We supply a big maker of classroom robots, and they want a continuous rotation hobby servo from us: the kind that takes a normal servo signal but keeps turning, as a wheel drive. Two go in each robot, so plan on 200,000 a year. They sit down with us every year and ask what we can take out, so keep hand work low, with no adjusting once the case is shut.

It has to drop into their frame. The window is 41.3 x 20.5 mm, and the unit hangs in it from rubber grommets on a 49.5 x 10 mm pattern, which need 4.4 mm seats open to the ends by 2.7 mm slots. The shaft stands on the long centre line, 10.4 mm from the window's middle, with the lead leaving at that end. Their wheel has a 25-tooth, 5.9 mm spline socket, 3.5 mm deep, and a 2.6 mm thread-forming screw. Keep within 30 mm behind the frame, 48 mm overall along the shaft, and 45 g. The lead needs 250 mm outside the case and a plug for three 0.64 mm square pins at 2.54 mm, supply in the middle.

On 4.8 V we need 0.54 N m at stall and 45 rpm running free, plus 0.15 N m for as long as they like. Supply is 4.8 to 6 V, never more than 1.1 A each. Pulses come every 20 ms from 3.3 or 5 V boards: 1.5 ms is stop, 1 and 2 ms are full speed each way. If the pulses stop, the drive must let go. Kids will block the wheels, and that mustn't burn it out. A teacher should be able to reset the stop point with the wheel off and the case shut. Expect dusty floors, tugged leads and -10 to 60 °C, but no water.

## Design

The frame fixes the outline, so I start there. A case of 40.8 x 20 mm leaves 0.25 mm a side in the window. Inside 1.2 mm walls with draft there is room for a round motor of 17 mm and no more. A brushed motor of that size gives 0.0036 N m at stall through its own 4.6 ohm. With the bridge, shunt and lead the circuit is 5.05 ohm, so 4.8 V drives 0.95 A and the motor gives 0.0033 N m. Four meshes at 0.9 each then need 0.54 / (0.0033 x 0.66), about 250 to 1. That motor's 11,300 rpm over 250 is 45 rpm, so torque and speed agree on one ratio, but any drag in the greased train would take it below 45.

So I have the motor wound 10% faster, with fewer turns of thicker wire. It runs at 12,400 rpm, which over 250 is 49.6 rpm, and gives the same 0.0033 N m at 0.95 x 1.1 = 1.05 A. Its own resistance falls to 4.6 / 1.1² = 3.8 ohm and the circuit's to 4.25 ohm, so 4.8 V has current enough while the copper is cool.

**Folding 250 to 1 into the window**

Four stages in a row would put the output and motor axes 11.4 + 3 x 9.3 = 39.3 mm apart, in a case 40.8 mm long outside. So the train is folded: the first and third gears turn on a middle pin, and the second on an end pin. Three stages would be simpler, but each would need about 6.3 to 1. The walls hold a wheel to about 17 mm, so that is 10:63 teeth of module 0.26. I can have 10:24 at module 0.65, and at 0.26 the bending stress is about 2.4 times as high. Winning that back takes 12 mm of face out of a gear room 14 mm high, with two more meshes to stack.

The teeth are 9:53, 8:39, 8:29 and 10:24, which make 249.8. Modules rise from 0.3 to 0.65 as the load grows.

The end pin falls on the motor's own axis. I can't move it aside: the second gear's wheel is 15.92 mm across in a well 17.2 mm wide, which allows 0.35 mm after running clearance, while two 1.5 mm shafts need 1.5 mm just to pass. So a moulded hood bridges the motor pinion and carries the end pin on a post, and the second gear is a hollow bell that turns over it. The price is an awkward first gear. It has to slide sideways under the post before its pin goes in.

**What a blocked wheel does to the teeth**

At stall the last mesh carries 0.54 N m / 7.33 mm of base radius = 74 N. The mesh before it carries 0.25 N m / 6.57 mm = 38 N. Both load the middle pin to the same side. Taken as point loads between the mouths of its seats, they leave 34 N at its foot, 5.8 mm from the 74 N, so bending is 34 x 5.8 / 0.33 mm³ = 600 MPa. Hardened steel needle rollers take that, since they yield at well over 1,000 MPa, and they come ground to size. They are 15.8 and 11.8 mm long and push into blind seats at both ends.

The gears are moulded in homopolymer acetal, which runs quietly on greased steel and needs no finishing at this volume. I estimate up to 42 MPa in tooth bending at stall and 63 MPa in the root's notch, against a yield of about 70 MPa. At 60 °C yield falls to about 48 MPa, so the controller cuts the current there from 1.05 to 0.85 A. That still leaves about 51 MPa in the notch, a little over yield. With the centres 0.11 mm wide I estimate 73 MPa at room temperature, which is over yield too, and 59 MPa at 60 °C. There is no slip clutch to help. But those peaks lie in the skin of the root, which can give a little without the tooth bending for good. Through the whole tooth, wide centres make 42 x 73 / 63 = 49 MPa against 70, and at 60 °C 49 x 0.85 / 1.05 = 40 MPa against 48. So the gears stay acetal, and sudden and repeated stalls are to be tested. If teeth fail, they need more face, or the train a clutch. Full round roots and long tips are what I can give the plastic.

The motor pinion is the exception. Only 0.38 mm of metal lies between its bore and its roots, and a plastic ring that thin would relax its grip. It is brass, turned and hobbed, and pressed on the motor's knurled shaft.

**Carrying the wheel**

The output gear is one acetal moulding from teeth to spline. Low down it runs on a hollow boss of the deck, 5.6 mm across; just under the spline it runs in a nylon bushing pressed into the cover. In lasting use the tooth force is a third of 74 N, so from the teeth the boss sees at most 25 / (5.6 x 4.3) = 1.0 MPa at 13 mm/s. ABS isn't a bearing plastic, but greased and that slow I expect it to do, and it saves a second bushing. Its wear is to be tested; if that is too fast, the boss needs a sleeve. In the spline, 5.4 mm at its root round a 2.16 mm hole, stall gives 16 x 540 x 5.4 / (π x (5.4⁴ - 2.16⁴)) = 18 MPa in shear, where acetal yields at about 40. The spline is 4 mm long for a 3.5 mm socket, which holds the wheel 0.5 mm off the case.

**A stop point that can be reset**

A fixed stop point in the controller would be one part fewer, but nobody could correct it later. I use a small potentiometer that the output never touches. It sits under the hollow boss, and the core of the output shaft opens into the horn screw's hole. A 1.8 mm blade goes down the shaft to the slot.

The board lies across the bottom with the motor's tags soldered straight into it, so there are no motor wires. It times the pulse, drives an H-bridge and reads a shunt. With the shunt, the controller holds the motor to 1.05 A. Without it 4.8 V would drive 4.8 / 4.25 = 1.13 A, more than the buyer allows, and 6 V would drive 1.41 A, with a third more load on the teeth. After a second of stall the limit drops to 0.39 A, which puts 0.39² x 3.8 = 0.6 W into the motor.

**Three case parts, pushed together**

Two shells split along the long centre plane would cut every bearing seat in half. I part the case across instead, so each seat stays whole. The middle case has a deck with the motor below and gears above. The top cover carries the tabs and upper seats, and the bottom cover closes the underside. All three are ABS mouldings with straight pulls. Four 2 x 32 mm screws go up from below, with sunk heads, and form about 5.5 mm of thread in the top cover. Stall pulls on the tabs with only 0.54 / 0.0495 = 11 N at each end.

The lead is a flat ribbon of three wires. Its soft strain relief is 3.8 mm high in a notch of 3.4 mm, so closing the case pinches it onto the wires. Inside, they arch over the board, which leaves some slack before a pull reaches the solder.

For assembly, the pinion goes on the motor; then motor, potentiometer and lead are soldered to the board, and the stop point is set at 1.5 ms. The first gear slides in, followed by the two pins, the second gear, the output gear and the third gear. The cover comes down with its bushing already in. The electronics push in from below, a foam pad holds the motor up against the deck, and the tray is screwed on. Four screws open it again for service.

**Against the brief**

- Stall torque: 0.54 N m at room temperature by calculation, with nothing over and 0.9 a mesh only assumed, so it isn't shown. It must be measured, on a warm motor too, since copper 22 °C warmer already holds 4.8 V to 1.05 A; if it falls short, the motor must be stronger. How the acetal teeth bear sudden and repeated stalls on wide centres is to be tested. Missed at 60 °C, where the current limit leaves about 0.44 N m. Hot copper holds 4.8 V to about 0.99 A of the 1.05 A needed, and full torque would put 49 MPa through teeth that yield at 48, so it needs a stronger motor and stronger gears: will 0.44 N m do for the buyer at 60 °C?
- Free speed: 49.6 rpm by calculation, which leaves 4.6 rpm for drag; the drag of the greased train is to be tested. If it takes more, the motor must be wound faster still, and will draw as much more current for the same torque. With 0.01 A for the board, the supply allows (1.1 - 0.01) / 1.05, so another 4% at most.
- Lasting torque: 0.54 / 3 = 0.18 N m against 0.15 by calculation; heating at 60 °C is to be tested. So is fatigue of the teeth, with up to 73 / 3 = 24 MPa in the notch.
- Supply and current: designed for 4.8 to 6 V and 1.05 A at most in the motor, so 1.06 A in all. That, the pulse response, letting go without pulses and surviving a blocked wheel all rest on firmware that is specified but not yet run. To be tested.
- Resetting the stop point: access is met, wheel off and case shut, as the hole is 2.04 mm at its narrowest for a 1.8 mm blade; the response rests on the same firmware and is to be tested.
- Size: met, 26.7 of 30 mm behind the frame and 43.5 of 48 mm overall. Mass: met, 38 of 45 g.
- Window, grommets, shaft position, spline, screw and plug: met on size, with 0.25 mm a side, 4.4 mm seats and 2.7 mm slots on 49.5 x 10 mm, the shaft 10.4 mm off the middle, 25 teeth on 5.9 mm, a 2.1 mm hole and 2.54 mm pitch. The strain relief stands out 5.8 mm, so the lead end goes in first and the soft nose must bend; to be tried in a frame.
- Lead: met, about 300 mm against 250. Tugging is to be tested.
- Dust: lips at both seams but no gasket; to be tested.
- Cold running at -10 °C: to be tested.
- Hand work: nothing is adjusted after closing, but labour is neither timed nor costed, and must be before release.

The weak spots are the hot stall and the motor mesh. Module 0.3 leaves so little room for scatter that I'd expect about 6% of a lot to run rough there, an estimate to check on the first lot. That is 12,000 a year, so the motor's seat must be placed more closely than the 0.11 mm now allowed. Wheel side load on the shaft has no figure yet and needs a test too.

**A motor and gears too weak for a hot stall**

The model that follows still has them. The buyer's answer on the hot stall holds up its release, since a stronger motor may change the case.

design.py (build123d, millimetres) builds the pieces and their assembly, and ends with product, the parts list, where each made piece names the folder of its shop programs. Its other words: bodies: what moves as one, the first standing still; joins: how the copies of a body hold; joints: a tree, each at 0 in the pose drawn; holds_by: the pair that keeps a setting, or hand, or load; couples: gears, screws, belts and cables; cables: drawn only; order: each copy with the way it comes from, and how far; show: about six seconds of the product at work; yearly: how many are made in a year; spec: the ratings, loads, sizes and flows of such a product; drives: what moves each axis; tolerances: datums, sizes and fits that matter, by piece. Part 1 of 2:

FILE: design.py
"""Standard-size continuous rotation hobby servo: 0.54 N m at stall and 45 rpm on 4.8 V."""

from math import acos, cos, degrees, pi, radians, sin, tan
from typing import NamedTuple

from build123d import *


# Case. Its three parts share one origin, in the middle of the underside; the lead leaves at -x.
CASE_L, CASE_W, CASE_R = 40.8, 20, 1.0
LOWER_SEAM, UPPER_SEAM, SHOULDER = 5, 26.7, 35
DRAFT, TRAY_DRAFT, STEP_DRAFT, SHUT_DRAFT = 0.5, 1.5, 2, 3
EDGE_R, RING_R, SEAM_CHAMFER = 0.3, 0.45, 0.15
WALL, COVER_WALL, ATTIC_WALL = 1.2, 1.1, 1.0
LIP_T, LIP_H, RIM_PLAY, LIP_PLAY, MOUTH_CHAMFER = 0.9, 0.8, 0.04, 0.06, 0.3  # locating lips at both seams
SIDE_LIP_L, END_LIP_L = 29.4, 9
RIB_T, TRAY_WALL, CORNER_R, ROOT_R = 1.1, 1.35, 0.8, 0.4

# Axes, all on the long centre line
OUTPUT_X, MIDDLE_X = -10.4, 1.0
END_X = 10.3

# Top cover
PLATFORM_Z, PLATFORM_W, PLATFORM_END, DISC_D = 37, 18.2, 14.7, 19.4
FRAME_Z, FRAME_START, NUB_D = 37.5, 2.0, 3.8
RECESS_L, RECESS_W, RECESS_DEPTH = 11.0, 16.4, 0.2
BULGE_X, BULGE_D, BULGE_Z = 12.4, 10, 36.5
LOWER_RING_D, LOWER_RING_Z, UPPER_RING_D, CASE_H = 13.3, 38.3, 10.9, 39.5
TAB_SPAN, TAB_W, TAB_T, TAB_R, TAB_EDGE_R = 55.4, 18.2, 2.4, 1.6, 0.15
MOUNT_X, MOUNT_Y, MOUNT_D, MOUNT_SLOT = 49.5, 10, 4.4, 2.7  # standard servo mounting pattern
GUSSET_T, GUSSET_H = 1.0, 1.5
LABEL_L, LABEL_W, LABEL_T = 10.6, 16, 0.1

# Case screws: long servo screws with the low pan head of JCIS 10-70, type 3, sunk in the bottom cover
SCREW_D, SCREW_L, SCREW_PITCH, HEAD_D, HEAD_H = 2, 32, 0.6, 3.5, 0.8
SCREW_X, SCREW_Y = 35.8, 15
SCREW_HOLE, PILOT_D, PILOT_DEPTH, POST_D = 2.2, 1.65, 7.3, 4.1
HEAD_HOLE, HEAD_SEAT, HEAD_BOSS_D, HEAD_BOSS_H = 3.7, 0.85, 5.6, 1.8


class Teeth(NamedTuple):
    """A ring of involute teeth. The flanks run from the tip circle down to the form circle, where a full round root joins them."""

    count: int
    module: float
    pressure_angle: float
    shift: float
    tip_d: float
    form_d: float
    face: float

    @property
    def is_pinion(self):
        return self.count < 20


# Gear train, 250:1. The shifts set each pair on its centres, and the long tips keep the contact ratio,
# 1.37, 1.33, 1.28 and 1.24 from the motor on, at 1 or more with the centres opened by 0.11, 0.15, 0.18 and 0.2.
# At stall the teeth bear up to 42 MPa in bending and 63 in the root's notch, where acetal yields at 70;
# at 60 C the controller allows 0.8 of that torque. A third of it lasts.
BACKLASH = 0.06  # taken off the wheels' teeth
MOTOR_PINION, WHEEL_1 = Teeth(9, 0.3, 20, 0.45, 3.55, 2.5, 1.9), Teeth(53, 0.3, 20, -0.45, 16.22, 15.02, 0.9)  # the pinion is cut with a standard hob
PINION_1, WHEEL_2 = Teeth(8, 0.4, 25, 0.5, 4.3, 2.78, 2.4), Teeth(39, 0.4, 25, -0.74, 15.92, 14.52, 1.7)
PINION_2, WHEEL_3 = Teeth(8, 0.5, 25, 0.35, 5.3, 3.52, 3.9), Teeth(29, 0.5, 25, -0.25, 15.3, 13.56, 3.7)
PINION_3, OUTPUT_WHEEL = Teeth(10, 0.65, 20, 0.35, 8.32, 6.14, 5.35), Teeth(24, 0.65, 20, 0.25, 16.96, 14.91, 5)
GEAR_GAP, OUTPUT_GAP, FACE_GAP, END_PLAY, LEAD_IN, BORE_CHAMFER = 0.3, 0.4, 0.35, 0.25, 0.3, 0.15
RIM_T, RIM_RECESS, WHEEL_3_RECESS, BELL_WALL, BELL_ROOF, CROWN_DRAFT = 1.5, 1.4, 2, 1.3, 1.5, 7

# Gear pins: needle rollers to DIN 5402-3, never longer than their named length, a push fit at both ends
PIN_D, MIDDLE_PIN_L, END_PIN_L, PIN_ROOM, GEAR_BORE = 1.5, 15.8, 11.8, 0.15, 1.56
PIN_BOSS_D, MIDDLE_BOSS_D, END_BOSS_SHIFT = 3.6, 4.6, 0.4
PIN_CUP_D, PIN_CUP_H, PIN_FLOOR = 2.8, 0.8, 0.7

# Motor, board and potentiometer
BOARD_START, BOARD_END, BOARD_W, BOARD_T, BOARD_Z, BOARD_NOTCH = -15, 17.9, 15.2, 0.8, 2.5, 2.6
MOTOR_D, MOTOR_L, MOTOR_BOSS_D, MOTOR_BOSS_H, MOTOR_SHAFT_D, MOTOR_SHAFT_L = 17, 17, 4.4, 1.2, 1.5, 3.5
MOTOR_CAP, MOTOR_REAR_H, MOTOR_TAG_Y, MOTOR_GAP, PEG_D, PEG_Y = 1.8, 0.8, 5.6, 0.15, 1.3, 5
PINION_BORE = 1.45  # pressed on the shaft's knurled end, which is drawn plain
PAD_L, PAD_W, PAD_R, PAD_T = 12, 8, 1, 2  # drawn free; squeezed by 35%, the foam holds the motor against the deck with about 5 N
POT_W, POT_H, POT_SHAFT_D, POT_SHAFT_L, POT_LEG_Y, POT_LEG_PITCH, POT_TURN = 11, 4.5, 3, 6, 4.7, 2.5, 110
POT_BUSH_D, POT_BUSH_H, POT_PLAY, POT_FOOT, POT_FOOT_PITCH, POT_PEG_D = 4, 1.1, 0.1, 1.4, 6, 0.9
LEAD_PAD_PITCH, SOLDER_TAIL = 2.2, 0.8
NOTCH_R, BOSS_HOLE, TAG_HOLE, LEG_HOLE, FOOT_HOLE, WIRE_HOLE = 1, 4.8, 1.2, 0.9, 1, 0.8

# Gear deck
DECK_T, DECK_RIB_H, THRUST_H = 1.5, 1.5, 0.5
OUTPUT_WINDOW, MIDDLE_WINDOW, END_WINDOW = 7, 4.4, 3
JOURNAL_D, JOURNAL_BORE, JOURNAL_H = 5.6, 3.3, 6.2  # greased boss under the output gear: 1 MPa at 0.01 m/s in lasting use
HOOD_D, HOOD_H, HOOD_ROOF, HOOD_FACE, HOOD_NOSE, HOOD_POST_D, HOOD_POST_H = 6.4, 3.5, 1.1, 0.8, 1.4, 3.4, 5.5
PARTITION_H, LEDGE_Y, LEDGE_GAP = 8, 6.4, 0.15

# Output shaft: standard servo spline, 25 teeth on 5.9, with a cored hole for a 2.6 horn screw
SPLINE_TEETH, SPLINE_D, SPLINE_ROOT, SPLINE_L, SPLINE_LEAD, HORN_HOLE, HORN_HOLE_DEPTH = 25, 5.9, 5.4, 4, 0.5, 2.1, 7
SHAFT_D, HUB_D, SKIRT_D, SKIRT_H, RUNNING_PLAY = 6, 7, 9.2, 1.9, 0.12
BUSHING_D, BUSHING_L, BUSHING_CHAMFER, BUSHING_SEAT, SHAFT_HOLE = 9, 2.5, 0.3, 9.16, 6.6
CRUSH_RIBS, CRUSH_R, CRUSH_BORE = 6, 0.5, 8.91  # ribs in the bushing's seat, and the bore that their crests leave

# Strain relief, lead and plug (2.54 pitch socket for 0.64 square pins)
FLANGE_W, FLANGE_H, FLANGE_T = 6.9, 3.8, 1.5
NECK_W, NECK_L, RELIEF_INSIDE = 5.4, 1.5, 2.3
LEAD_GRIP, NECK_PINCH = 0.15, 0.4  # the passage is tight on the ribbon, and the notch on the neck
NOSE_L, NOSE_ROOT, NOSE_TIP = 4.3, (6.4, 3.4), (5.0, 2.5)
WIRE_D = 1.3
SLACK_R, SLACK_RISE = 4, 62  # inside the case the wires arch over the board and drop into their holes
PLUG_L, PLUG_W, PLUG_PITCH, PLUG_ROOM, CONTACT_W, CONTACT_L = 14, 7.7, 2.54, 1.9, 1.6, 11.5
PLUG_AT, PLUG_HEADING, PLUG_RISE, PLUG_LEAN = (23.7, -68.2, 3.8), 26, 16, 4
# The red wire's course beyond the strain relief: x, y, height, and the ribbon's roll from upright
LEAD_COURSE = [
    (-30.3, 0, 2.5, -55), (-34.8, -4.1, 2, -10), (-37.2, -9.9, 2, 15), (-37.7, -15.4, 2, 5), (-35.8, -24.4, 2.1, -20),
    (-33.9, -33.3, 2, -35), (-34.1, -42.9, 2, -40), (-35.2, -55.5, 4.2, -40), (-33.9, -65.3, 5.8, -35), (-29.1, -73.2, 5.9, -35),
    (-22.8, -78, 4.7, -30), (-14.9, -78, 3, -5), (-4.2, -74.8, 2, 10), (5.5, -72.7, 2, 15), (13, -69.5, 2.2, 35),
    (18.1, -64.7, 3.4, 50), (20.4, -58.3, 5, 40), (18.4, -49.9, 6.8, 20), (12.8, -40.6, 7.7, -15), (3.9, -37.5, 8.2, -30),
    (-8.4, -35.5, 8.2, -30), (-22.7, -36.2, 7.9, -30), (-32, -39.8, 7.3, -25), (-37.4, -46.3, 6.3, -5), (-38.6, -53.2, 3.8, 15),
    (-36.6, -61, 2, 20), (-32.3, -66.6, 1.9, 25), (-25.5, -69.2, 1.9, 30), (-17.2, -72.8, 3.7, 30), (-8.6, -75.8, 6.1, 15),
    (2.9, -76, 6.4, -10), (14.4, -72.7, 4.6, -5),
]

# Sizes that follow from those above
MIDDLE_H = UPPER_SEAM - LOWER_SEAM
TAPER = tan(radians(DRAFT))
COVER_L, COVER_W = CASE_L - 2 * TAPER * MIDDLE_H, CASE_W - 2 * TAPER * MIDDLE_H
INSIDE_L, INSIDE_W = CASE_L - 2 * WALL, CASE_W - 2 * WALL
MOTOR_Z = BOARD_Z + BOARD_T + MOTOR_L
DECK_Z = MOTOR_Z + DECK_T
MOTOR_SEAT, HOOD_CEILING = MOTOR_BOSS_D - 0.04, DECK_Z + HOOD_H - HOOD_ROOF
GEAR_1_Z = DECK_Z + THRUST_H
GEAR_2_Z = GEAR_1_Z + WHEEL_1.face + FACE_GAP
GEAR_3_Z = GEAR_1_Z + WHEEL_1.face + PINION_1.face
GEAR_2_TOP = GEAR_3_Z + PINION_3.face - FACE_GAP + PINION_2.face
GEAR_3_TOP = GEAR_3_Z + PINION_3.face + WHEEL_3.face
PINION_Z = MOTOR_Z + MOTOR_SHAFT_L - MOTOR_PINION.face
MIDDLE_PIN_Z, END_PIN_Z = MOTOR_Z - PIN_CUP_H + PIN_FLOOR, HOOD_CEILING + PIN_FLOOR
CEILING = PLATFORM_Z - WALL
POT_Z = MOTOR_Z - POT_H - POT_PLAY
RECESS_X = (FRAME_START + PLATFORM_END) / 2
LEAD_Z, NOTCH_H = LOWER_SEAM - FLANGE_H / 2, FLANGE_H - NECK_PINCH
SLACK_X = -CASE_L / 2 + RELIEF_INSIDE
LEAD_PAD_X = SLACK_X + SLACK_R * (2 * sin(radians(SLACK_RISE)) + 1)
UP = (Align.CENTER, Align.CENTER, Align.MIN)
DOWN = (Align.CENTER, Align.CENTER, Align.MAX)


def level(z):
    return Plane.XY.offset(z)


def polar(radius, angle):
    return radius * cos(angle), radius * sin(angle)


def base_radius(teeth):
    return teeth.module * teeth.count / 2 * cos(radians(teeth.pressure_angle))


def flank_slope(teeth, radius):
    """The flank's pressure angle at a radius; inside the base circle the flank is radial."""
    return acos(min(1, base_radius(teeth) / radius))


def half_tooth(teeth, radius):
    """Half the angle that a tooth spans at a radius."""
    alpha, slope, thinning = radians(teeth.pressure_angle), flank_slope(teeth, radius), 0 if teeth.is_pinion else BACKLASH
    return (pi / 2 + 2 * teeth.shift * tan(alpha) - thinning / teeth.module) / teeth.count + tan(alpha) - alpha - tan(slope) + slope


def root_radius(teeth):
    """The bottom of the round that is tangent to both flanks on the form circle."""
    form = teeth.form_d / 2
    slope, half_gap = flank_slope(teeth, form), pi / teeth.count - half_tooth(teeth, form)
    return form * (cos(slope) - sin(half_gap)) / cos(slope + half_gap)


def gear_sketch(teeth, mate_side, z=0):
    """Involute flanks and round roots. A pinion has a tooth toward its mate, which lies on +x (1) or -x (-1), and a wheel a gap."""
    pitch, form, tip = 2 * pi / teeth.count, teeth.form_d / 2, teeth.tip_d / 2
    flank = [(r, half_tooth(teeth, r)) for r in (form + (tip - form) * step for step in (0, 0.08, 0.18, 0.32, 0.5, 0.75, 1))]
    rising, falling = [polar(r, -half) for r, half in flank], [polar(r, half) for r, half in reversed(flank)]
    with BuildLine() as tooth:
        Spline(rising)
        ThreePointArc(rising[-1], (tip, 0), falling[0])
        Spline(falling)
        ThreePointArc(falling[-1], polar(root_radius(teeth), pitch / 2), polar(form, pitch - flank[0][1]))
    first = (0 if teeth.is_pinion else 0.5) + (0 if mate_side > 0 else teeth.count / 2)
    ring = [edge.rotate(Axis.Z, degrees((first + k) * pitch)) for k in range(teeth.count) for edge in tooth.edges()]
    return level(z) * Face(Wire(ring))


def half_section(points):
    """A sketch of (radius, height) points, to be revolved about z."""
    with BuildSketch(Plane.XZ) as sketch:
        with BuildLine():
            Polyline(points, close=True)
        make_face()
    return sketch.sketch


def bore_section(d, bottom, top):
    """The half section of a through bore with a chamfer at each mouth."""
    r, lead_in = d / 2, BORE_CHAMFER
    return half_section([(0, bottom), (r + lead_in, bottom), (r, bottom + lead_in), (r, top - lead_in), (r + lead_in, top), (0, top)])


def cone(d, start, end, draft, x=0, y=0):
    """A round boss or core pin, d across at height start, that narrows toward height end."""
    height = abs(end - start)
    base = Plane((x, y, start), x_dir=(1, 0, 0), z_dir=(0, 0, end - start))
    if draft == 0:
        return Solid.make_cylinder(d / 2, height, base)
    return Solid.make_cone(d / 2, d / 2 - height * tan(radians(draft)), height, base)


def drafted(plan, start, end, draft):
    """A plan drawn on XY, raised or sunk from height start, that narrows toward height end."""
    base = Plane((0, 0, start), z_dir=(0, 0, end - start))
    prisms = [Solid.extrude(Pos(Z=start) * face, (0, 0, end - start)) for face in plan.faces()]
    return [prism.draft(prism.faces().filter_by(Plane.XY, reverse=True), base, draft) for prism in prisms]


def room(length, width, mouth, floor, draft):
    """The hollow of a case part: a screw post in each corner, and blends at the posts and round the floor."""
    with BuildSketch() as plan:
        Rectangle(length, width)
        with GridLocations(SCREW_X + POST_D, SCREW_Y + POST_D, 2, 2):
            RectangleRounded(2 * POST_D, 2 * POST_D, POST_D / 2, mode=Mode.SUBTRACT)
        fillet(plan.vertices().filter_by(lambda v: abs(v.X) > length / 2 - 0.01 or abs(v.Y) > width / 2 - 0.01), CORNER_R)
    hollow = drafted(plan.sketch, mouth, floor, draft)[0]
    return hollow.fillet(ROOT_R, edges_at(hollow, floor))


def mouth_of(builder, z):
    """The edges round the opening in the face at height z."""
    return builder.faces().filter_by(Plane.XY).filter_by_position(Axis.Z, z - 0.01, z + 0.01)[0].inner_wires().sort_by(SortBy.LENGTH)[-1].edges()


def edges_at(shape, z):
    return shape.edges().filter_by(lambda edge: all(abs(vertex.Z - z) < 1e-4 for vertex in edge.vertices()))


def circles_at(shape, z, *diameters):
    return edges_at(shape, z).filter_by(GeomType.CIRCLE).filter_by(lambda edge: any(abs(2 * edge.radius - d) < 0.2 for d in diameters))


def make_top_cover():
    with BuildPart() as cover:
        # Shell
        with BuildSketch(level(UPPER_SEAM)):
            RectangleRounded(COVER_L, COVER_W, CASE_R - TAPER * MIDDLE_H)
        extrude(amount=SHOULDER - UPPER_SEAM, taper=DRAFT)
        fillet(edges_at(cover, SHOULDER), EDGE_R)

        # Keyhole platform over the gears, the label's frame with its nub over the middle pin, and the bulge behind it
        foot = SHOULDER - 2 * EDGE_R
        with BuildSketch(mode=Mode.PRIVATE) as keyhole:
            with Locations((OUTPUT_X, 0)):
                Circle(DISC_D / 2)
                Rectangle(FRAME_START + 1 - OUTPUT_X, PLATFORM_W - 0.1, align=(Align.MIN, Align.CENTER))
            fillet(vertices().filter_by(lambda v: v.X < 0 and abs(v.Y) > 1), 1)
        add(drafted(keyhole.sketch, foot, PLATFORM_Z, STEP_DRAFT))
        fillet(edges_at(cover, PLATFORM_Z).sort_by(Axis.X)[:-1], EDGE_R)
        add(cone(BULGE_D, SHOULDER, BULGE_Z, STEP_DRAFT, BULGE_X))
        fillet(edges_at(cover, BULGE_Z), EDGE_R)
        with BuildSketch(mode=Mode.PRIVATE) as frame:
            with Locations((RECESS_X, 0)):
                RectangleRounded(PLATFORM_END - FRAME_START + 0.2, PLATFORM_W + 0.1, 0.6)
            with Locations((MIDDLE_X, 0)):
                Circle(NUB_D / 2)
            fillet(vertices().filter_by(lambda v: v.X < RECESS_X and 1 < abs(v.Y) < NUB_D), EDGE_R)
        add(drafted(frame.sketch, foot, FRAME_Z, STEP_DRAFT))
        fillet(edges_at(cover, FRAME_Z), 0.2)
        with BuildSketch(mode=Mode.PRIVATE) as recess:
            with Locations((RECESS_X, 0)):
                RectangleRounded(RECESS_L, RECESS_W, 0.4)
        add(drafted(recess.sketch, FRAME_Z, FRAME_Z - RECESS_DEPTH, STEP_DRAFT), mode=Mode.SUBTRACT)

        # Stepped boss round the shaft
        for d, bottom, top in ((LOWER_RING_D, PLATFORM_Z, LOWER_RING_Z), (UPPER_RING_D, LOWER_RING_Z, CASE_H)):
            add(cone(d, bottom, top, STEP_DRAFT, OUTPUT_X))
            fillet(edges_at(cover, top), RING_R)

        # Forked mounting tabs and their gussets
        tab_top, gusset_root, gusset_tip = UPPER_SEAM + TAB_T, COVER_L / 2 - COVER_WALL / 2, TAB_SPAN / 2 - EDGE_R
        with BuildSketch(mode=Mode.PRIVATE) as tabs:
            RectangleRounded(TAB_SPAN, TAB_W, TAB_R)
            with GridLocations(MOUNT_X, MOUNT_Y, 2, 2):
                Circle(MOUNT_D / 2, mode=Mode.SUBTRACT)
            with GridLocations(TAB_SPAN, MOUNT_Y, 2, 2):
                Rectangle(TAB_SPAN - MOUNT_X, MOUNT_SLOT, mode=Mode.SUBTRACT)
            fillet(vertices().filter_by(lambda v: abs(v.X) > MOUNT_X / 2 and abs(v.Y) < (MOUNT_Y + MOUNT_SLOT) / 2 + 0.01), 0.2)
        plate = drafted(tabs.sketch, UPPER_SEAM, tab_top, 1)[0]
        add(plate.fillet(TAB_EDGE_R, edges_at(plate, tab_top)))
        with BuildSketch(Plane.XZ):
            with BuildLine():
                Polyline((-gusset_tip, tab_top), (gusset_tip, tab_top), (gusset_root, tab_top + GUSSET_H), (-gusset_root, tab_top + GUSSET_H), close=True)
            make_face()
        extrude(amount=GUSSET_T / 2, both=True)

        # Gear room, its walls hollowed round the output wheel, and pilot holes for the screws
        roof = SHOULDER - WALL
        add(room(COVER_L - 2 * COVER_WALL, COVER_W - 2 * COVER_WALL, UPPER_SEAM, roof, DRAFT), mode=Mode.SUBTRACT)
        chamfer(mouth_of(cover, UPPER_SEAM), MOUTH_CHAMFER)
        add(cone(OUTPUT_WHEEL.tip_d + 2 * OUTPUT_GAP, UPPER_SEAM, GEAR_3_Z + OUTPUT_WHEEL.face + END_PLAY + OUTPUT_GAP, DRAFT, OUTPUT_X), mode=Mode.SUBTRACT)
        with BuildSketch(mode=Mode.PRIVATE) as attic:
            with Locations((OUTPUT_X, 0)):
                Circle(DISC_D / 2 - WALL)
                Rectangle(PLATFORM_END - WALL - OUTPUT_X, PLATFORM_W - 2 * ATTIC_WALL, align=(Align.MIN, Align.CENTER))
            fillet(vertices().filter_by(lambda v: abs(v.Y) > 1), 0.6)
        add(drafted(attic.sketch, roof - ROOT_R, CEILING, STEP_DRAFT), mode=Mode.SUBTRACT)
        fillet(edges_at(cover, CEILING), ROOT_R)
        add(cone(BULGE_D - 2 * WALL, roof, BULGE_Z - WALL, STEP_DRAFT, BULGE_X), mode=Mode.SUBTRACT)
        with GridLocations(SCREW_X, SCREW_Y, 2, 2):
            add(cone(PILOT_D, UPPER_SEAM, UPPER_SEAM + PILOT_DEPTH, DRAFT), mode=Mode.SUBTRACT)
            add(cone(SCREW_D, UPPER_SEAM, UPPER_SEAM + SCREW_PITCH, 20), mode=Mode.SUBTRACT)

        # Thrust bosses with the pins' blind sockets; the end pin's boss shuns gear 3
        sockets = ((MIDDLE_X, MIDDLE_BOSS_D, 0, GEAR_3_TOP - WHEEL_3_RECESS, MIDDLE_PIN_Z + MIDDLE_PIN_L), (END_X, PIN_BOSS_D, END_BOSS_SHIFT, GEAR_2_TOP, END_PIN_Z + END_PIN_L))
        for x, boss_d, shift, gear_top, pin_top in sockets:
            face = gear_top + END_PLAY
            add(cone(boss_d, CEILING, face, STEP_DRAFT, x + shift))
            add(cone(PIN_D, face, pin_top + PIN_ROOM, 0, x), mode=Mode.SUBTRACT)
            add(cone(PIN_D + 2 * BORE_CHAMFER, face, face + LEAD_IN, 45, x), mode=Mode.SUBTRACT)

        # The bushing's seat, whose crush ribs centre and hold it, and the shaft's way out
        add(cone(BUSHING_SEAT, CEILING, CEILING + BUSHING_L, 0, OUTPUT_X), mode=Mode.SUBTRACT)
        with Locations((OUTPUT_X, 0)), PolarLocations(BUSHING_D / 2 + LEAD_IN, CRUSH_RIBS):
            add(cone(2 * CRUSH_R, CEILING, CEILING + BUSHING_L, 0))
        add(cone(CRUSH_BORE, CEILING, CEILING + BUSHING_L, 0, OUTPUT_X), mode=Mode.SUBTRACT)
        add(cone(BUSHING_D + 2 * LEAD_IN, CEILING, CEILING + 2 * LEAD_IN, 45, OUTPUT_X), mode=Mode.SUBTRACT)
        add(cone(SHAFT_HOLE, CEILING + BUSHING_L, CASE_H, STEP_DRAFT, OUTPUT_X), mode=Mode.SUBTRACT)
    return cover.part


def make_middle_case():
    with BuildPart() as case:
        with BuildSketch(level(LOWER_SEAM)):
            RectangleRounded(CASE_L, CASE_W, CASE_R)
        extrude(amount=MIDDLE_H, taper=DRAFT)
        chamfer(edges_at(case, LOWER_SEAM) + edges_at(case, UPPER_SEAM), SEAM_CHAMFER)

        # Motor room under the deck, its posts hollowed for the can, and gear well above it
        add(room(INSIDE_L, INSIDE_W, LOWER_SEAM, MOTOR_Z, DRAFT), mode=Mode.SUBTRACT)
        chamfer(mouth_of(case, LOWER_SEAM), MOUTH_CHAMFER)
        add(cone(MOTOR_D + 2 * (MOTOR_GAP + TAPER * (MOTOR_Z - LOWER_SEAM)), LOWER_SEAM, MOTOR_Z - ROOT_R, DRAFT, END_X), mode=Mode.SUBTRACT)
        add(room(COVER_L - 2 * WALL, COVER_W - 2 * WALL, UPPER_SEAM, DECK_Z, DRAFT), mode=Mode.SUBTRACT)

        # Rim that locates the top cover, open and relieved beside each wheel
        rim_l, rim_w = COVER_L - 2 * (COVER_WALL + RIM_PLAY), COVER_W - 2 * (COVER_WALL + RIM_PLAY)
        wheels = ((OUTPUT_X, OUTPUT_WHEEL, OUTPUT_GAP, OUTPUT_WINDOW), (MIDDLE_X, WHEEL_1, GEAR_GAP, MIDDLE_WINDOW), (END_X, WHEEL_2, GEAR_GAP, END_WINDOW))
        with BuildSketch(mode=Mode.PRIVATE) as rim:
            Rectangle(rim_l, END_LIP_L)
            with Locations((SIDE_LIP_L / 2, 0)):
                Rectangle(SIDE_LIP_L / 2 - OUTPUT_X, rim_w, align=(Align.MAX, Align.CENTER))
            Rectangle(rim_l - 2 * LIP_T, rim_w - 2 * LIP_T, mode=Mode.SUBTRACT)
            with Locations((OUTPUT_X, 0)):
                Rectangle(CASE_W, OUTPUT_WINDOW, mode=Mode.SUBTRACT)
            for x, _, _, window in wheels:
                with Locations((x, 0)):
                    Rectangle(window, CASE_W, mode=Mode.SUBTRACT)
        add(drafted(rim.sketch, DECK_Z, UPPER_SEAM + LIP_H, DRAFT))
        for x, wheel, gap, _ in wheels:
            add(cone(wheel.tip_d + 2 * gap, UPPER_SEAM + LIP_H, DECK_Z, DRAFT, x), mode=Mode.SUBTRACT)

        # Hollow journal of the output gear with the ribs that tie it to three walls, and the seat of the potentiometer's bush
        add(cone(JOURNAL_D + 2 * TAPER * JOURNAL_H, DECK_Z, DECK_Z + JOURNAL_H, DRAFT, OUTPUT_X))
        chamfer(edges_at(case, DECK_Z + JOURNAL_H), LEAD_IN)
        with Locations((OUTPUT_X, 0, DECK_Z)):
            Box(RIB_T, COVER_W - WALL, DECK_RIB_H, align=UP)
            Box(OUTPUT_X + (COVER_L - WALL) / 2, RIB_T, DECK_RIB_H, align=(Align.MAX, Align.CENTER, Align.MIN))
        add(cone(JOURNAL_BORE + 0.15, MOTOR_Z, DECK_Z + JOURNAL_H, DRAFT, OUTPUT_X), mode=Mode.SUBTRACT)
        add(cone(POT_BUSH_D + POT_PLAY, MOTOR_Z, MOTOR_Z + POT_BUSH_H + POT_PLAY, 0, OUTPUT_X), mode=Mode.SUBTRACT)
        add(cone(POT_BUSH_D + POT_PLAY + 2 * LEAD_IN, MOTOR_Z, MOTOR_Z + 2 * LEAD_IN, 45, OUTPUT_X), mode=Mode.SUBTRACT)

        # Hood over the motor pinion, open toward gear 1; its post carries the end pin, and has a flat for gear 1 to pass
        with BuildSketch(mode=Mode.PRIVATE) as hood:
            with Locations((END_X, 0)):
                Circle(HOOD_D / 2)
            with Locations((END_X - HOOD_FACE, 0)):
                Rectangle(HOOD_D, HOOD_D, align=(Align.MAX, Align.CENTER), mode=Mode.SUBTRACT)
        add(drafted(hood.sketch, DECK_Z, DECK_Z + HOOD_H, 1))
        add(cone(MOTOR_SEAT, MOTOR_Z, DECK_Z, 0, END_X), mode=Mode.SUBTRACT)
        add(cone(MOTOR_SEAT, DECK_Z, HOOD_CEILING, SHUT_DRAFT, END_X), mode=Mode.SUBTRACT)
        add(cone(MOTOR_SEAT + 2 * LEAD_IN, MOTOR_Z, MOTOR_Z + 2 * LEAD_IN, 45, END_X), mode=Mode.SUBTRACT)
        with BuildSketch(mode=Mode.PRIVATE) as post:
            with Locations((END_X, 0)):
                Circle(HOOD_POST_D / 2)
            with Locations((END_X - HOOD_NOSE, 0)):
                Rectangle(HOOD_D, HOOD_D, align=(Align.MAX, Align.CENTER), mode=Mode.SUBTRACT)
        add(drafted(post.sketch, HOOD_CEILING, DECK_Z + HOOD_POST_H, DRAFT))

        # Partition beside the motor, the peg that clocks it, and ribs that clock the potentiometer
        with BuildSketch(mode=Mode.PRIVATE) as ribs:
            with Locations((OUTPUT_X, 0)):
                Rectangle(WALL, CASE_W - WALL)
                Rectangle(WALL, POT_W + POT_PLAY, mode=Mode.SUBTRACT)
            with Locations((END_X - MOTOR_D / 2 - MOTOR_GAP - RIB_T / 2, 0)):
                Rectangle(RIB_T, CASE_W - WALL)
        add(drafted(ribs.sketch, MOTOR_Z, MOTOR_Z - PARTITION_H, DRAFT))
        add(cone(PEG_D, MOTOR_Z, MOTOR_Z - 1, 5, END_X, PEG_Y))

        # Blind seats of both pins; the middle one runs through the deck into a cup, which lies in the notch of the motor's rim
        add([cone(PIN_BOSS_D, DECK_Z, GEAR_1_Z, STEP_DRAFT, MIDDLE_X), cone(PIN_CUP_D, MOTOR_Z, MOTOR_Z - PIN_CUP_H, STEP_DRAFT, MIDDLE_X)])
        for x, top, bottom in ((MIDDLE_X, GEAR_1_Z, MIDDLE_PIN_Z), (END_X, DECK_Z + HOOD_POST_H, END_PIN_Z)):
            add(cone(PIN_D, top, bottom, 0, x), mode=Mode.SUBTRACT)
            add(cone(PIN_D + 2 * BORE_CHAMFER, top, top - LEAD_IN, 45, x), mode=Mode.SUBTRACT)

        # Screw holes, cored from both ends
        with GridLocations(SCREW_X, SCREW_Y, 2, 2):
            for mouth in (LOWER_SEAM, UPPER_SEAM):
                add(cone(SCREW_HOLE + TAPER * MIDDLE_H, mouth, LOWER_SEAM + MIDDLE_H / 2, DRAFT), mode=Mode.SUBTRACT)
    return case.part


def make_bottom_cover():
    with BuildPart() as tray:
        with BuildSketch(mode=Mode.PRIVATE) as outside:
            RectangleRounded(CASE_L, CASE_W, CASE_R)
        add(drafted(outside.sketch, LOWER_SEAM, 0, TRAY_DRAFT))
        fillet(edges_at(tray, 0), EDGE_R)
        add(room(CASE_L - 2 * TRAY_WALL, CASE_W - 2 * TRAY_WALL, LOWER_SEAM, WALL, TRAY_DRAFT), mode=Mode.SUBTRACT)

        # Lips that enter the middle case, clear of the motor and the strain relief
        with BuildSketch(mode=Mode.PRIVATE) as lips:
            Rectangle(INSIDE_L - 2 * LIP_PLAY, END_LIP_L)
            Rectangle(SIDE_LIP_L, INSIDE_W - 2 * LIP_PLAY)
            Rectangle(INSIDE_L - 2 * (LIP_PLAY + LIP_T), INSIDE_W - 2 * (LIP_PLAY + LIP_T), mode=Mode.SUBTRACT)
            Rectangle(CASE_L, FLANGE_W + 0.3, mode=Mode.SUBTRACT)
            with Locations((END_X, 0)):
                Rectangle(MOTOR_D * 0.6, CASE_W, mode=Mode.SUBTRACT)
        add(drafted(lips.sketch, WALL, LOWER_SEAM + LIP_H, DRAFT))

        # Ledges that carry the board under the potentiometer and the motor
        with BuildSketch(mode=Mode.PRIVATE) as ledges:
            with Locations((OUTPUT_X, 0), (END_X, 0)):
                Rectangle(WALL, CASE_W - WALL)
            Rectangle(CASE_L, 2 * LEDGE_Y, mode=Mode.SUBTRACT)
        add(drafted(ledges.sketch, WALL, BOARD_Z - LEDGE_GAP, DRAFT))

        # Notch whose sill pinches the strain relief on the lead as the screws are drawn up
        with BuildSketch(Plane.YZ.offset(-CASE_L / 2)):
            with Locations((0, LOWER_SEAM - NOTCH_H / 2)):
                Trapezoid(NECK_W + 2 * NOTCH_H * TAPER, NOTCH_H, 90 - DRAFT, rotation=180)
        extrude(amount=2 * WALL, mode=Mode.SUBTRACT)

        # Screw holes, with the heads sunk in a wider foot of each post
        with BuildSketch(mode=Mode.PRIVATE) as feet:
            with GridLocations(SCREW_X, SCREW_Y, 2, 2):
                Circle(HEAD_BOSS_D / 2)
            Rectangle(CASE_L - WALL, CASE_W - WALL, mode=Mode.INTERSECT)
        add(drafted(feet.sketch, WALL, HEAD_BOSS_H, TRAY_DRAFT))
        with GridLocations(SCREW_X, SCREW_Y, 2, 2):
            add(cone(SCREW_HOLE + 0.1, LOWER_SEAM, HEAD_SEAT, DRAFT), mode=Mode.SUBTRACT)
            add(cone(HEAD_HOLE, 0, HEAD_SEAT, DRAFT), mode=Mode.SUBTRACT)
    return tray.part


def make_first_gear():
    with BuildPart() as gear:
        extrude(gear_sketch(WHEEL_1, 1), amount=WHEEL_1.face)
        extrude(gear_sketch(PINION_1, 1, WHEEL_1.face), amount=PINION_1.face)
        revolve(bore_section(GEAR_BORE, 0, WHEEL_1.face + PINION_1.face), Axis.Z, mode=Mode.SUBTRACT)
    return gear.part


def make_second_gear():
    """A bell that covers the hood, with the wheel at its mouth and the pinion on its crown."""
    height, thrust = GEAR_2_TOP - GEAR_2_Z, DECK_Z + HOOD_POST_H - GEAR_2_Z
    crown = height - PINION_2.face
    wide, narrow = HOOD_D + 2 * GEAR_GAP, HOOD_POST_D + 2 * GEAR_GAP
    with BuildPart() as gear:
        add(cone(wide + 2 * BELL_WALL, WHEEL_2.face, thrust, 1))
        fillet(edges_at(gear, thrust), 0.6)
        add(cone(narrow + 2 * BELL_WALL, thrust, crown, CROWN_DRAFT))
        extrude(gear_sketch(WHEEL_2, -1), amount=WHEEL_2.face)
        extrude(gear_sketch(PINION_2, -1, crown), amount=PINION_2.face)
        fillet(circles_at(gear, WHEEL_2.face, wide + 2 * BELL_WALL), 0.2)
        add([cone(wide, 0, thrust - BELL_ROOF, 1), cone(narrow, thrust - BELL_ROOF, thrust, 1)], mode=Mode.SUBTRACT)
        fillet(circles_at(gear, thrust - BELL_ROOF, wide) + circles_at(gear, thrust, narrow, narrow + 2 * BELL_WALL), EDGE_R)
        revolve(bore_section(GEAR_BORE, thrust, height), Axis.Z, mode=Mode.SUBTRACT)
    return gear.part


def make_third_gear():
    height = PINION_3.face + WHEEL_3.face
    with BuildPart() as gear:
        extrude(gear_sketch(PINION_3, -1), amount=PINION_3.face)
        extrude(gear_sketch(WHEEL_3, 1, PINION_3.face), amount=WHEEL_3.face)
        add(cone(2 * (root_radius(WHEEL_3) - RIM_T), height, height - WHEEL_3_RECESS, 5), mode=Mode.SUBTRACT)
        fillet(edges_at(gear, height - WHEEL_3_RECESS), ROOT_R)
        revolve(bore_section(GEAR_BORE, 0, height - WHEEL_3_RECESS), Axis.Z, mode=Mode.SUBTRACT)
    return gear.part


def make_output_gear():
    """Wheel, journals and spline in one; the wheel's underside lies on z = 0."""
    thrust, shoulder, spline_z = DECK_Z + JOURNAL_H - GEAR_3_Z, CEILING - END_PLAY - GEAR_3_Z, CASE_H - GEAR_3_Z
    top, rim_d, web = spline_z + SPLINE_L, 2 * (root_radius(OUTPUT_WHEEL) - RIM_T), OUTPUT_WHEEL.face - RIM_RECESS
    with BuildPart() as gear:
        extrude(gear_sketch(OUTPUT_WHEEL, 1), amount=OUTPUT_WHEEL.face)
        add([cone(rim_d, OUTPUT_WHEEL.face, web, 5), cone(rim_d, 0, RIM_RECESS, 5)], mode=Mode.SUBTRACT)
        add([cone(SKIRT_D, RIM_RECESS, -SKIRT_H, DRAFT), cone(HUB_D, web, shoulder, DRAFT), cone(SHAFT_D, shoulder, spline_z, 0)])
        fillet(edges_at(gear, web) + edges_at(gear, RIM_RECESS), ROOT_R)
        fillet(circles_at(gear, shoulder, SHAFT_D), BORE_CHAMFER)

        # Spline, with a plain, rounded lead-in at its end
        with BuildSketch(level(spline_z)):
            step = 2 * pi / SPLINE_TEETH
            flanks = ((SPLINE_ROOT, -0.4), (SPLINE_D, -0.12), (SPLINE_D, 0.12), (SPLINE_ROOT, 0.4))
            with BuildLine():
                Polyline([polar(d / 2, (k + part) * step) for k in range(SPLINE_TEETH) for d, part in flanks], close=True)
            make_face()
        extrude(amount=SPLINE_L - SPLINE_LEAD)
        add(cone(SPLINE_ROOT - 0.05, top - SPLINE_LEAD, top, 10))
        fillet(edges_at(gear, top), EDGE_R)
        add(cone(HORN_HOLE + 0.06, top, top - HORN_HOLE_DEPTH, DRAFT), mode=Mode.SUBTRACT)
        add(cone(HORN_HOLE + 0.3, top, top - LEAD_IN, 45), mode=Mode.SUBTRACT)

        # Pocket that runs on the deck's journal; the core above it meets the horn screw's hole, so a 1.8 blade reaches the zero trimmer
        add(cone(JOURNAL_D + RUNNING_PLAY + 2 * TAPER * (thrust + SKIRT_H), -SKIRT_H, thrust, DRAFT), mode=Mode.SUBTRACT)
        add(cone(JOURNAL_BORE, thrust, top - HORN_HOLE_DEPTH, 1), mode=Mode.SUBTRACT)
    return gear.part


def make_bushing():
    with BuildPart() as bushing:
        Cylinder(BUSHING_D / 2, BUSHING_L, align=UP)
        chamfer(bushing.edges().filter_by(GeomType.CIRCLE), BUSHING_CHAMFER)
        revolve(bore_section(SHAFT_D + RUNNING_PLAY, 0, BUSHING_L), Axis.Z, mode=Mode.SUBTRACT)
    return bushing.part


def make_motor_pinion():
    with BuildPart() as pinion:
        extrude(gear_sketch(MOTOR_PINION, -1), amount=MOTOR_PINION.face)
        Hole(PINION_BORE / 2)
    return pinion.part


def make_strain_relief():
    """The origin lies on the lead's axis in the case's end face; the nose points to -x."""
    with BuildPart() as relief:
        for start, length, width in ((-FLANGE_T, FLANGE_T, FLANGE_W), (0, NECK_L, NECK_W), (NECK_L, RELIEF_INSIDE - NECK_L, FLANGE_W)):
            with BuildSketch(Plane.YZ.offset(start)):
                RectangleRounded(width, FLANGE_H, EDGE_R)
            extrude(amount=length)
        for x, size in ((-FLANGE_T, NOSE_ROOT), (-FLANGE_T - NOSE_L, NOSE_TIP)):
            with BuildSketch(Plane.YZ.offset(x)):
                RectangleRounded(*size, EDGE_R)
        loft()
        with BuildSketch(Plane.YZ):
            SlotOverall(3 * WIRE_D - LEAD_GRIP, WIRE_D - LEAD_GRIP)
        extrude(amount=FLANGE_T + NOSE_L, both=True, mode=Mode.SUBTRACT)
    return relief.part


def make_label():
    with BuildPart() as label:
        with BuildSketch():
            RectangleRounded(LABEL_L, LABEL_W, EDGE_R)
        extrude(amount=LABEL_T)
    return label.part


def make_motor_pad():
    with BuildPart() as pad:
        with BuildSketch():
            RectangleRounded(PAD_L, PAD_W, PAD_R)
        extrude(amount=PAD_T)
    return pad.part


def make_control_board():
    """The bare board: far corners notched for the screw posts, and a hole for the motor's rear boss. It ends short of the rising lead."""
    with BuildPart() as board:
        with BuildSketch():
            with Locations((BOARD_END, 0)):
                Rectangle(BOARD_END - BOARD_START, BOARD_W, align=(Align.MAX, Align.CENTER))
                with GridLocations(0, BOARD_W, 1, 2):
                    RectangleRounded(2 * BOARD_NOTCH, 2 * BOARD_NOTCH, NOTCH_R, mode=Mode.SUBTRACT)
            with Locations((END_X, 0)):
                Circle(BOSS_HOLE / 2, mode=Mode.SUBTRACT)
            with Locations((END_X, 0)), GridLocations(0, 2 * MOTOR_TAG_Y, 1, 2):
                Circle(TAG_HOLE / 2, mode=Mode.SUBTRACT)
            with Locations((OUTPUT_X, -POT_LEG_Y)), GridLocations(POT_LEG_PITCH, 0, 3, 1):
                Circle(LEG_HOLE / 2, mode=Mode.SUBTRACT)
            with Locations((OUTPUT_X, POT_LEG_Y)), GridLocations(POT_FOOT_PITCH, 0, 2, 1):
                Circle(FOOT_HOLE / 2, mode=Mode.SUBTRACT)
            with Locations((LEAD_PAD_X, 0)), GridLocations(0, LEAD_PAD_PITCH, 1, 3):
                Circle(WIRE_HOLE / 2, mode=Mode.SUBTRACT)
        extrude(amount=BOARD_T)
    return board.part


def make_motor():
    """Can with two notches in its rim, end cap and solder tags; the front face lies on z = 0."""
    with BuildPart() as motor:
        Cylinder(MOTOR_D / 2, MOTOR_L, align=DOWN)
        fillet(edges_at(motor, 0), 0.8)
        chamfer(edges_at(motor, -MOTOR_L), 0.3)
        Cylinder(MOTOR_BOSS_D / 2, MOTOR_BOSS_H, align=UP)
        chamfer(edges_at(motor, MOTOR_BOSS_H), 0.2)
        with Locations((0, 0, -MOTOR_L)):
            Cylinder(MOTOR_BOSS_D / 2, MOTOR_REAR_H, align=DOWN)
            with GridLocations(0, 2 * MOTOR_TAG_Y, 1, 2):
                Box(1, 0.3, BOARD_T + SOLDER_TAIL, align=DOWN)
        with GridLocations(0, 2 * PEG_Y, 1, 2):
            Cylinder(PEG_D / 2 + 0.15, 1.5, align=DOWN, mode=Mode.SUBTRACT)
        with Locations((0, 0, MOTOR_CAP - MOTOR_L)):
            Torus(MOTOR_D / 2, 0.15, mode=Mode.SUBTRACT)
        with GridLocations(MOTOR_D, 0, 2, 1):
            Box(3, 2.2, 1, align=DOWN, mode=Mode.SUBTRACT)
        with Locations((0, 0, -MOTOR_L)):
            Cylinder(MOTOR_SHAFT_D / 2 + 0.02, MOTOR_L + MOTOR_BOSS_H, align=UP, mode=Mode.SUBTRACT)
    return motor.part


def make_motor_shaft():
    with BuildPart() as shaft:
        with Locations((0, 0, -MOTOR_L)):
            Cylinder(MOTOR_SHAFT_D / 2, MOTOR_L + MOTOR_SHAFT_L, align=UP)
        chamfer(shaft.edges().filter_by(GeomType.CIRCLE), 0.15)
    return shaft.part


def make_potentiometer():
    """The body lies on z = 0 with its bush upward; it stands on three long leads and two feet, whose pegs go through the board."""
    stand_off = POT_Z - BOARD_Z - BOARD_T
    with BuildPart() as pot:
        with BuildSketch():
            RectangleRounded(POT_W, POT_W, 1)
        extrude(amount=POT_H)
        chamfer(edges_at(pot, POT_H), LEAD_IN)
        Cylinder(POT_BUSH_D / 2, POT_H + POT_BUSH_H, align=UP)
        chamfer(edges_at(pot, POT_H + POT_BUSH_H), BORE_CHAMFER)
        with Locations((0, -POT_LEG_Y)), GridLocations(POT_LEG_PITCH, 0, 3, 1):
            Box(0.7, 0.4, stand_off + BOARD_T + SOLDER_TAIL, align=DOWN)
        with Locations((0, POT_LEG_Y)), GridLocations(POT_FOOT_PITCH, 0, 2, 1):
            Box(POT_FOOT, POT_FOOT, stand_off, align=DOWN)
            Cylinder(POT_PEG_D / 2, stand_off + BOARD_T + SOLDER_TAIL, align=DOWN)
        with Locations((0, 0, 1)):
            Cylinder(POT_SHAFT_D / 2 + 0.02, POT_H + POT_BUSH_H, align=UP, mode=Mode.SUBTRACT)
    return pot.part


def make_potentiometer_shaft():
    with BuildPart() as shaft:
        with Locations((0, 0, 1)):
            Cylinder(POT_SHAFT_D / 2, POT_H + POT_SHAFT_L - 1, align=UP)
        chamfer(edges_at(shaft, POT_H + POT_SHAFT_L), 0.2)
        with Locations((0, 0, POT_H + POT_SHAFT_L)):
            Box(0.7, POT_SHAFT_D, 1, align=DOWN, mode=Mode.SUBTRACT)
    return shaft.part


def needle(length):
    with BuildPart() as pin:
        Cylinder(PIN_D / 2, length, align=UP)
        chamfer(pin.edges().filter_by(GeomType.CIRCLE), 0.15)
    return pin.part


def make_middle_pin():
    return needle(MIDDLE_PIN_L)


def make_end_pin():
    return needle(END_PIN_L)


def make_case_screw():
    with BuildPart() as screw:
        Cylinder(HEAD_D / 2, HEAD_H, align=UP)
        fillet(edges_at(screw, HEAD_H), 0.4)
        Cylinder(SCREW_D / 2, SCREW_L, align=DOWN)
        chamfer(edges_at(screw, -SCREW_L), 0.4)
        with BuildSketch(level(HEAD_H)):
            Rectangle(1.9, 0.55)
            Rectangle(0.55, 1.9)
        extrude(amount=-0.7, taper=15, mode=Mode.SUBTRACT)
    return screw.part


def make_plug_housing():
    """The wires enter at x = 0 and the ways lie along z; each has a window with a latch finger."""
    with BuildPart() as housing:
        Box(PLUG_L, PLUG_PITCH, PLUG_W, align=(Align.MIN, Align.CENTER, Align.CENTER))
        chamfer(housing.edges().filter_by(Axis.X), 0.1)
        with BuildSketch(Plane.YZ):
            with GridLocations(0, PLUG_PITCH, 1, 3):
                Rectangle(PLUG_ROOM, PLUG_ROOM)
        extrude(amount=PLUG_L - 1, mode=Mode.SUBTRACT)
        with BuildSketch(Plane.YZ.offset(PLUG_L)):
            with GridLocations(0, PLUG_PITCH, 1, 3):
                Rectangle(1.4, 1.4)
        extrude(amount=-1, taper=15, mode=Mode.SUBTRACT)
        with BuildSketch(Plane.XZ.offset(-PLUG_PITCH / 2)):
            with Locations((6, 0)), GridLocations(0, PLUG_PITCH, 1, 3):
                Rectangle(5.5, 1.7)
            with Locations((5, 0)), GridLocations(0, PLUG_PITCH, 1, 3):
                Rectangle(3.5, 1.1, mode=Mode.SUBTRACT)
        extrude(amount=PLUG_PITCH / 2, mode=Mode.SUBTRACT)
    return housing.part


def make_plug_contact():
    """A crimp barrel from x = 0, and a socket box for a 0.64 square pin."""
    with BuildPart() as contact:
        with BuildSketch(Plane.YZ):
            Circle(CONTACT_W / 2)
            Circle(WIRE_D / 2, mode=Mode.SUBTRACT)
        extrude(amount=2)
        with BuildSketch(Plane.YZ.offset(2)):
            RectangleRounded(CONTACT_W - 0.3, CONTACT_W - 0.3, 0.3)
        extrude(amount=CONTACT_L / 2 - 2)
        with BuildSketch(Plane.YZ.offset(CONTACT_L / 2)):
            Rectangle(PLUG_ROOM - 0.04, CONTACT_W)
            Rectangle(0.64, 0.64, mode=Mode.SUBTRACT)
        extrude(amount=CONTACT_L / 2)
    return contact.part


PLUG_PLACE = Pos(*PLUG_AT) * Rot(Z=PLUG_HEADING) * Rot(Y=-PLUG_RISE) * Rot(X=PLUG_LEAN)
CONTACT_X = PLUG_L - 1 - CONTACT_L


def lead_wire(side):
    """One wire of the ribbon from its hole in the board to its contact; side is -1 for black, 0 for red, 1 for white."""
    nose = -CASE_L / 2 - FLANGE_T - NOSE_L
    outward, rise = Vector(-1, 0, 0), radians(SLACK_RISE)
    run, climb, spread = SLACK_R * sin(rise), SLACK_R * (1 - cos(rise)), side * (LEAD_PAD_PITCH - WIRE_D)
    way = [
        (Vector(LEAD_PAD_X, side * LEAD_PAD_PITCH, BOARD_Z + BOARD_T), Vector(0, 0, 1)),
        (Vector(SLACK_X + 2 * run, side * LEAD_PAD_PITCH, LEAD_Z + 2 * climb), outward),
        (Vector(SLACK_X + run, side * WIRE_D + spread / 2, LEAD_Z + climb), Vector(-cos(rise), -spread / SLACK_R, -sin(rise)).normalized()),
        (Vector(SLACK_X, side * WIRE_D, LEAD_Z), outward),
        (Vector(nose, side * WIRE_D, LEAD_Z), outward),
    ]
    middles = [Vector(nose, 0, LEAD_Z), *(Vector(row[:3]) for row in LEAD_COURSE), PLUG_PLACE.position]
    for before, here, after, row in zip(middles, middles[1:], middles[2:], LEAD_COURSE):
        heading = ((here - before).normalized() + (after - here).normalized()).normalized()
        left = Vector(0, 0, 1).cross(heading).normalized()
        across = left.cross(heading) * cos(radians(row[3])) + left * sin(radians(row[3]))
        way.append((here + across * side * WIRE_D, heading))
    for x in (0, CONTACT_X + 1.5):
        way.append(((PLUG_PLACE * Pos(x, 0, -side * PLUG_PITCH)).position, Plane(PLUG_PLACE).x_dir))
    return [["case", list(point), list(heading)] for point, heading in way]

if __name__ == "__main__":
    screw, contact = make_case_screw(), make_plug_contact()
    assembly = Compound(children=[
        Pos(0, 0, 0) * make_middle_case(),  # Middle case-1
        Pos(0, 0, 0) * make_top_cover(),  # Top cover-1
        Pos(0, 0, 0) * make_bottom_cover(),  # Bottom cover-1
        Pos(RECESS_X, 0, FRAME_Z - RECESS_DEPTH) * make_label(),  # Label-1
        Pos(OUTPUT_X, 0, CEILING) * make_bushing(),  # Bushing-1
        Pos(OUTPUT_X, 0, GEAR_3_Z) * make_output_gear(),  # Output gear-1
        Pos(MIDDLE_X, 0, GEAR_3_Z) * make_third_gear(),  # Third gear-1
        Pos(END_X, 0, GEAR_2_Z) * make_second_gear(),  # Second gear-1
        Pos(MIDDLE_X, 0, GEAR_1_Z) * make_first_gear(),  # First gear-1
        Pos(MIDDLE_X, 0, MIDDLE_PIN_Z) * make_middle_pin(),  # Middle pin-1
        Pos(END_X, 0, END_PIN_Z) * make_end_pin(),  # End pin-1
        Pos(END_X, 0, PINION_Z) * make_motor_pinion(),  # Motor pinion-1
        Pos(END_X, 0, MOTOR_Z) * make_motor(),  # Motor-1
        Pos(END_X, 0, MOTOR_Z) * make_motor_shaft(),  # Motor shaft-1
        Pos(0, 0, BOARD_Z) * make_control_board(),  # Control board-1
        Pos(END_X, 0, WALL) * make_motor_pad(),  # Motor pad-1
        Pos(OUTPUT_X, 0, POT_Z) * make_potentiometer(),  # Potentiometer-1
        Pos(OUTPUT_X, 0, POT_Z) * make_potentiometer_shaft(),  # Potentiometer shaft-1
        Pos(-CASE_L / 2, 0, LEAD_Z) * make_strain_relief(),  # Strain relief-1
        *[Pos(Z=HEAD_SEAT) * place * Rot(X=180) * screw for place in GridLocations(SCREW_X, SCREW_Y, 2, 2)],  # Case screw
        PLUG_PLACE * make_plug_housing(),  # Plug housing-1
        *[PLUG_PLACE * Pos(CONTACT_X, 0, way * PLUG_PITCH) * contact for way in (1, 0, -1)],  # Plug contact
    ])

MOTOR = "brushed DC motor 17 x 17, 4.8 V, 12500 rpm, 3.8 ohm, 0.0040 N m at stall, knurled shaft 1.5"
POTENTIOMETER = "servo potentiometer 11 mm, 5k linear, stand-off type with three long leads and two pegged feet, bush 4, slotted shaft 3"
PLUG = "3-pin DC plug with crimp sockets, 2.54 mm pitch, 6 V 3 A"
BLACK, WHITE = "#2b2b2b plastic", "#f4f3ec plastic"
SCREWS = [f"Case screw-{k}" for k in (1, 2, 3, 4)]
CONTACTS = [f"Plug contact-{k}" for k in (1, 2, 3)]
ABOVE, BELOW = [0, 0, 1], [0, 0, -1]


def hinge(name, body, x, z):
    return {"name": name, "type": "hinge", "on": "case", "moves": body, "at": [x, 0, z], "axis": [0, 0, 1]}


def seat(x, z, d, position=None):
    return {"at": [x, 0, z], "d": d, "size": [-0.045, 0.045], **({"position": position} if position else {})}


product = {
    "name": "Continuous rotation hobby servo, standard size",
    "yearly": 200000,
    # The gears' acetal is a homopolymer, listed under the general name
    "pieces": {
        "Middle case": {"folder": "middle_case", "material": "ABS", "finish": BLACK},
        "Top cover": {"folder": "top_cover", "material": "ABS", "finish": BLACK},
        "Bottom cover": {"folder": "bottom_cover", "material": "ABS", "finish": BLACK},
        "Label": {"folder": "label", "material": "PET", "finish": "white plastic"},
        "Bushing": {"folder": "bushing", "material": "PA6", "finish": WHITE},
        "Output gear": {"folder": "output_gear", "material": "acetal (POM)", "finish": WHITE},
        "Third gear": {"folder": "third_gear", "material": "acetal (POM)", "finish": WHITE},
        "Second gear": {"folder": "second_gear", "material": "acetal (POM)", "finish": WHITE},
        "First gear": {"folder": "first_gear", "material": "acetal (POM)", "finish": WHITE},
        "Motor pinion": {"folder": "motor_pinion", "material": "brass C360", "finish": "brass"},
        "Control board": {"folder": "control_board", "material": "FR4", "finish": "green plastic"},
        "Strain relief": {"folder": "strain_relief", "material": "TPE", "finish": "black rubber"},
        "Motor pad": {"folder": "motor_pad", "material": "foam", "finish": "black rubber"},
        "Middle pin": {"bought": "needle roller 1.5 x 15.8, grade G2, hardened steel, DIN 5402-3", "material": "hardened steel", "finish": "steel"},
        "End pin": {"bought": "needle roller 1.5 x 11.8, grade G2, hardened steel, DIN 5402-3", "material": "hardened steel", "finish": "steel"},
        "Motor": {"bought": MOTOR, "material": "steel", "finish": "zinc steel", "grams": 15.5},
        "Motor shaft": {"bought": MOTOR, "material": "steel", "finish": "steel", "grams": 0.3},
        "Potentiometer": {"bought": POTENTIOMETER, "material": "PBT", "finish": "black plastic", "grams": 1.1},
        "Potentiometer shaft": {"bought": POTENTIOMETER, "material": "acetal", "finish": "black plastic", "grams": 0.1},
        "Case screw": {"bought": "thread-forming screw for plastics 2 x 32, low pan head, cross recess", "material": "steel", "finish": "nickel",
                       "threads": [{"male": True, "d": SCREW_D, "pitch": -SCREW_PITCH, "from": [0, 0, -SCREW_L + 8], "to": [0, 0, -SCREW_L]}]},
        "Plug housing": {"bought": PLUG, "material": "PBT", "finish": BLACK, "grams": 0.2},
        "Plug contact": {"bought": PLUG, "material": "phosphor bronze", "finish": "tin", "grams": 0.07},
    },
    "bodies": {
        "case": ["Middle case-1"],
        "output shaft": ["Output gear-1"],
        "third gear": ["Third gear-1"],
        "second gear": ["Second gear-1"],
        "first gear": ["First gear-1"],
        "rotor": ["Motor shaft-1", "Motor pinion-1"],
        "wiper": ["Potentiometer shaft-1"],
    },
    # The pins and the motor are pushed into their seats and shut in; the deck's peg keeps the motor from turning.
    # Label and pad are self-adhesive. The lead is soldered in the board and crimped in the contacts, but only drawn
    "joins": [
        ["Motor pinion-1", "Motor shaft-1", "press"],
        ["Bushing-1", "Top cover-1", "press"],
        ["Motor-1", "Control board-1", "solder"],
        ["Potentiometer-1", "Control board-1", "solder"],
        ["Label-1", "Top cover-1", "glue"],
        ["Motor pad-1", "Bottom cover-1", "glue"],
    ],
    "joints": [
        hinge("output", "output shaft", OUTPUT_X, CEILING),
        hinge("third gear", "third gear", MIDDLE_X, GEAR_3_Z),
        hinge("second gear", "second gear", END_X, GEAR_2_TOP),
        hinge("first gear", "first gear", MIDDLE_X, GEAR_1_Z),
        hinge("rotor", "rotor", END_X, MOTOR_Z),
        {**hinge("zero trim", "wiper", OUTPUT_X, POT_Z + POT_H), "range": [-POT_TURN, POT_TURN], "holds_by": ["Potentiometer shaft-1", "Potentiometer-1"]},
    ],
    "couples": [
        {"follows": "third gear", "drive": "output", "ratio": -OUTPUT_WHEEL.count / PINION_3.count, "between": ["Third gear-1", "Output gear-1"]},
        {"follows": "second gear", "drive": "third gear", "ratio": -WHEEL_3.count / PINION_2.count, "between": ["Second gear-1", "Third gear-1"]},
        {"follows": "first gear", "drive": "second gear", "ratio": -WHEEL_2.count / PINION_1.count, "between": ["First gear-1", "Second gear-1"]},
        {"follows": "rotor", "drive": "first gear", "ratio": -WHEEL_1.count / MOTOR_PINION.count, "between": ["Motor pinion-1", "First gear-1"]},
    ],
    # Stall: 4.8 V over 4.25 ohm of motor, bridge, shunt and lead could drive 1.13 A, and the controller holds it to 1.05 A.
    # That gives 0.0033 N m; x 250 x 0.9 a mesh = 0.54 N m, and a third of that lasts.
    # Speed: 12400 rpm / 250 = 49.6 rpm before the train's drag; the drive is rated at 45.
    "drives": [{"joint": "output", "by": ["Motor-1", "Motor shaft-1"], "rated": 0.18, "peak": 0.54, "speed": 270, "brake": False}],
    # Rails:  VSERVO  4.8 to 6 V, 1.06 A at most, from the host through the plug: red wire to J1.2, back by the black wire from J1.1
    #         +3V3    10 mA, from regulator U3: controller U1, the logic of bridge U2, and the potentiometer
    # Motor:  bridge U2 (DRV8837, 1.8 A), 1.05 A at stall; its tags are soldered in the board at M1
    # Pulse:  white wire to J1.3, 2.5 to 6 V, through R1 and clamp D1 to U1's capture timer; 1.5 ms is rest, 1 and 2 ms are full speed each way
    # Limit:  U1 reads the motor's current at shunt R3 and holds it to 1.05 A on any supply (0.85 A at 60 C);
    #         after a second of stall it falls back to the lasting 0.39 A, which puts 0.6 W into the motor
    # Zero:   the potentiometer, soldered in the board at RV1, to U1's analogue input; it is set through the hollow output shaft
    # Stop:   the bridge lets go when the pulses cease; there is no brake, encoder or stop button, and the host cuts the supply
    "cables": [
        {"d": WIRE_D, "finish": "#1c1c1c plastic", "through": lead_wire(-1)},
        {"d": WIRE_D, "finish": "#e8281e plastic", "through": lead_wire(0)},
        {"d": WIRE_D, "finish": "white plastic", "through": lead_wire(1)},
    ],
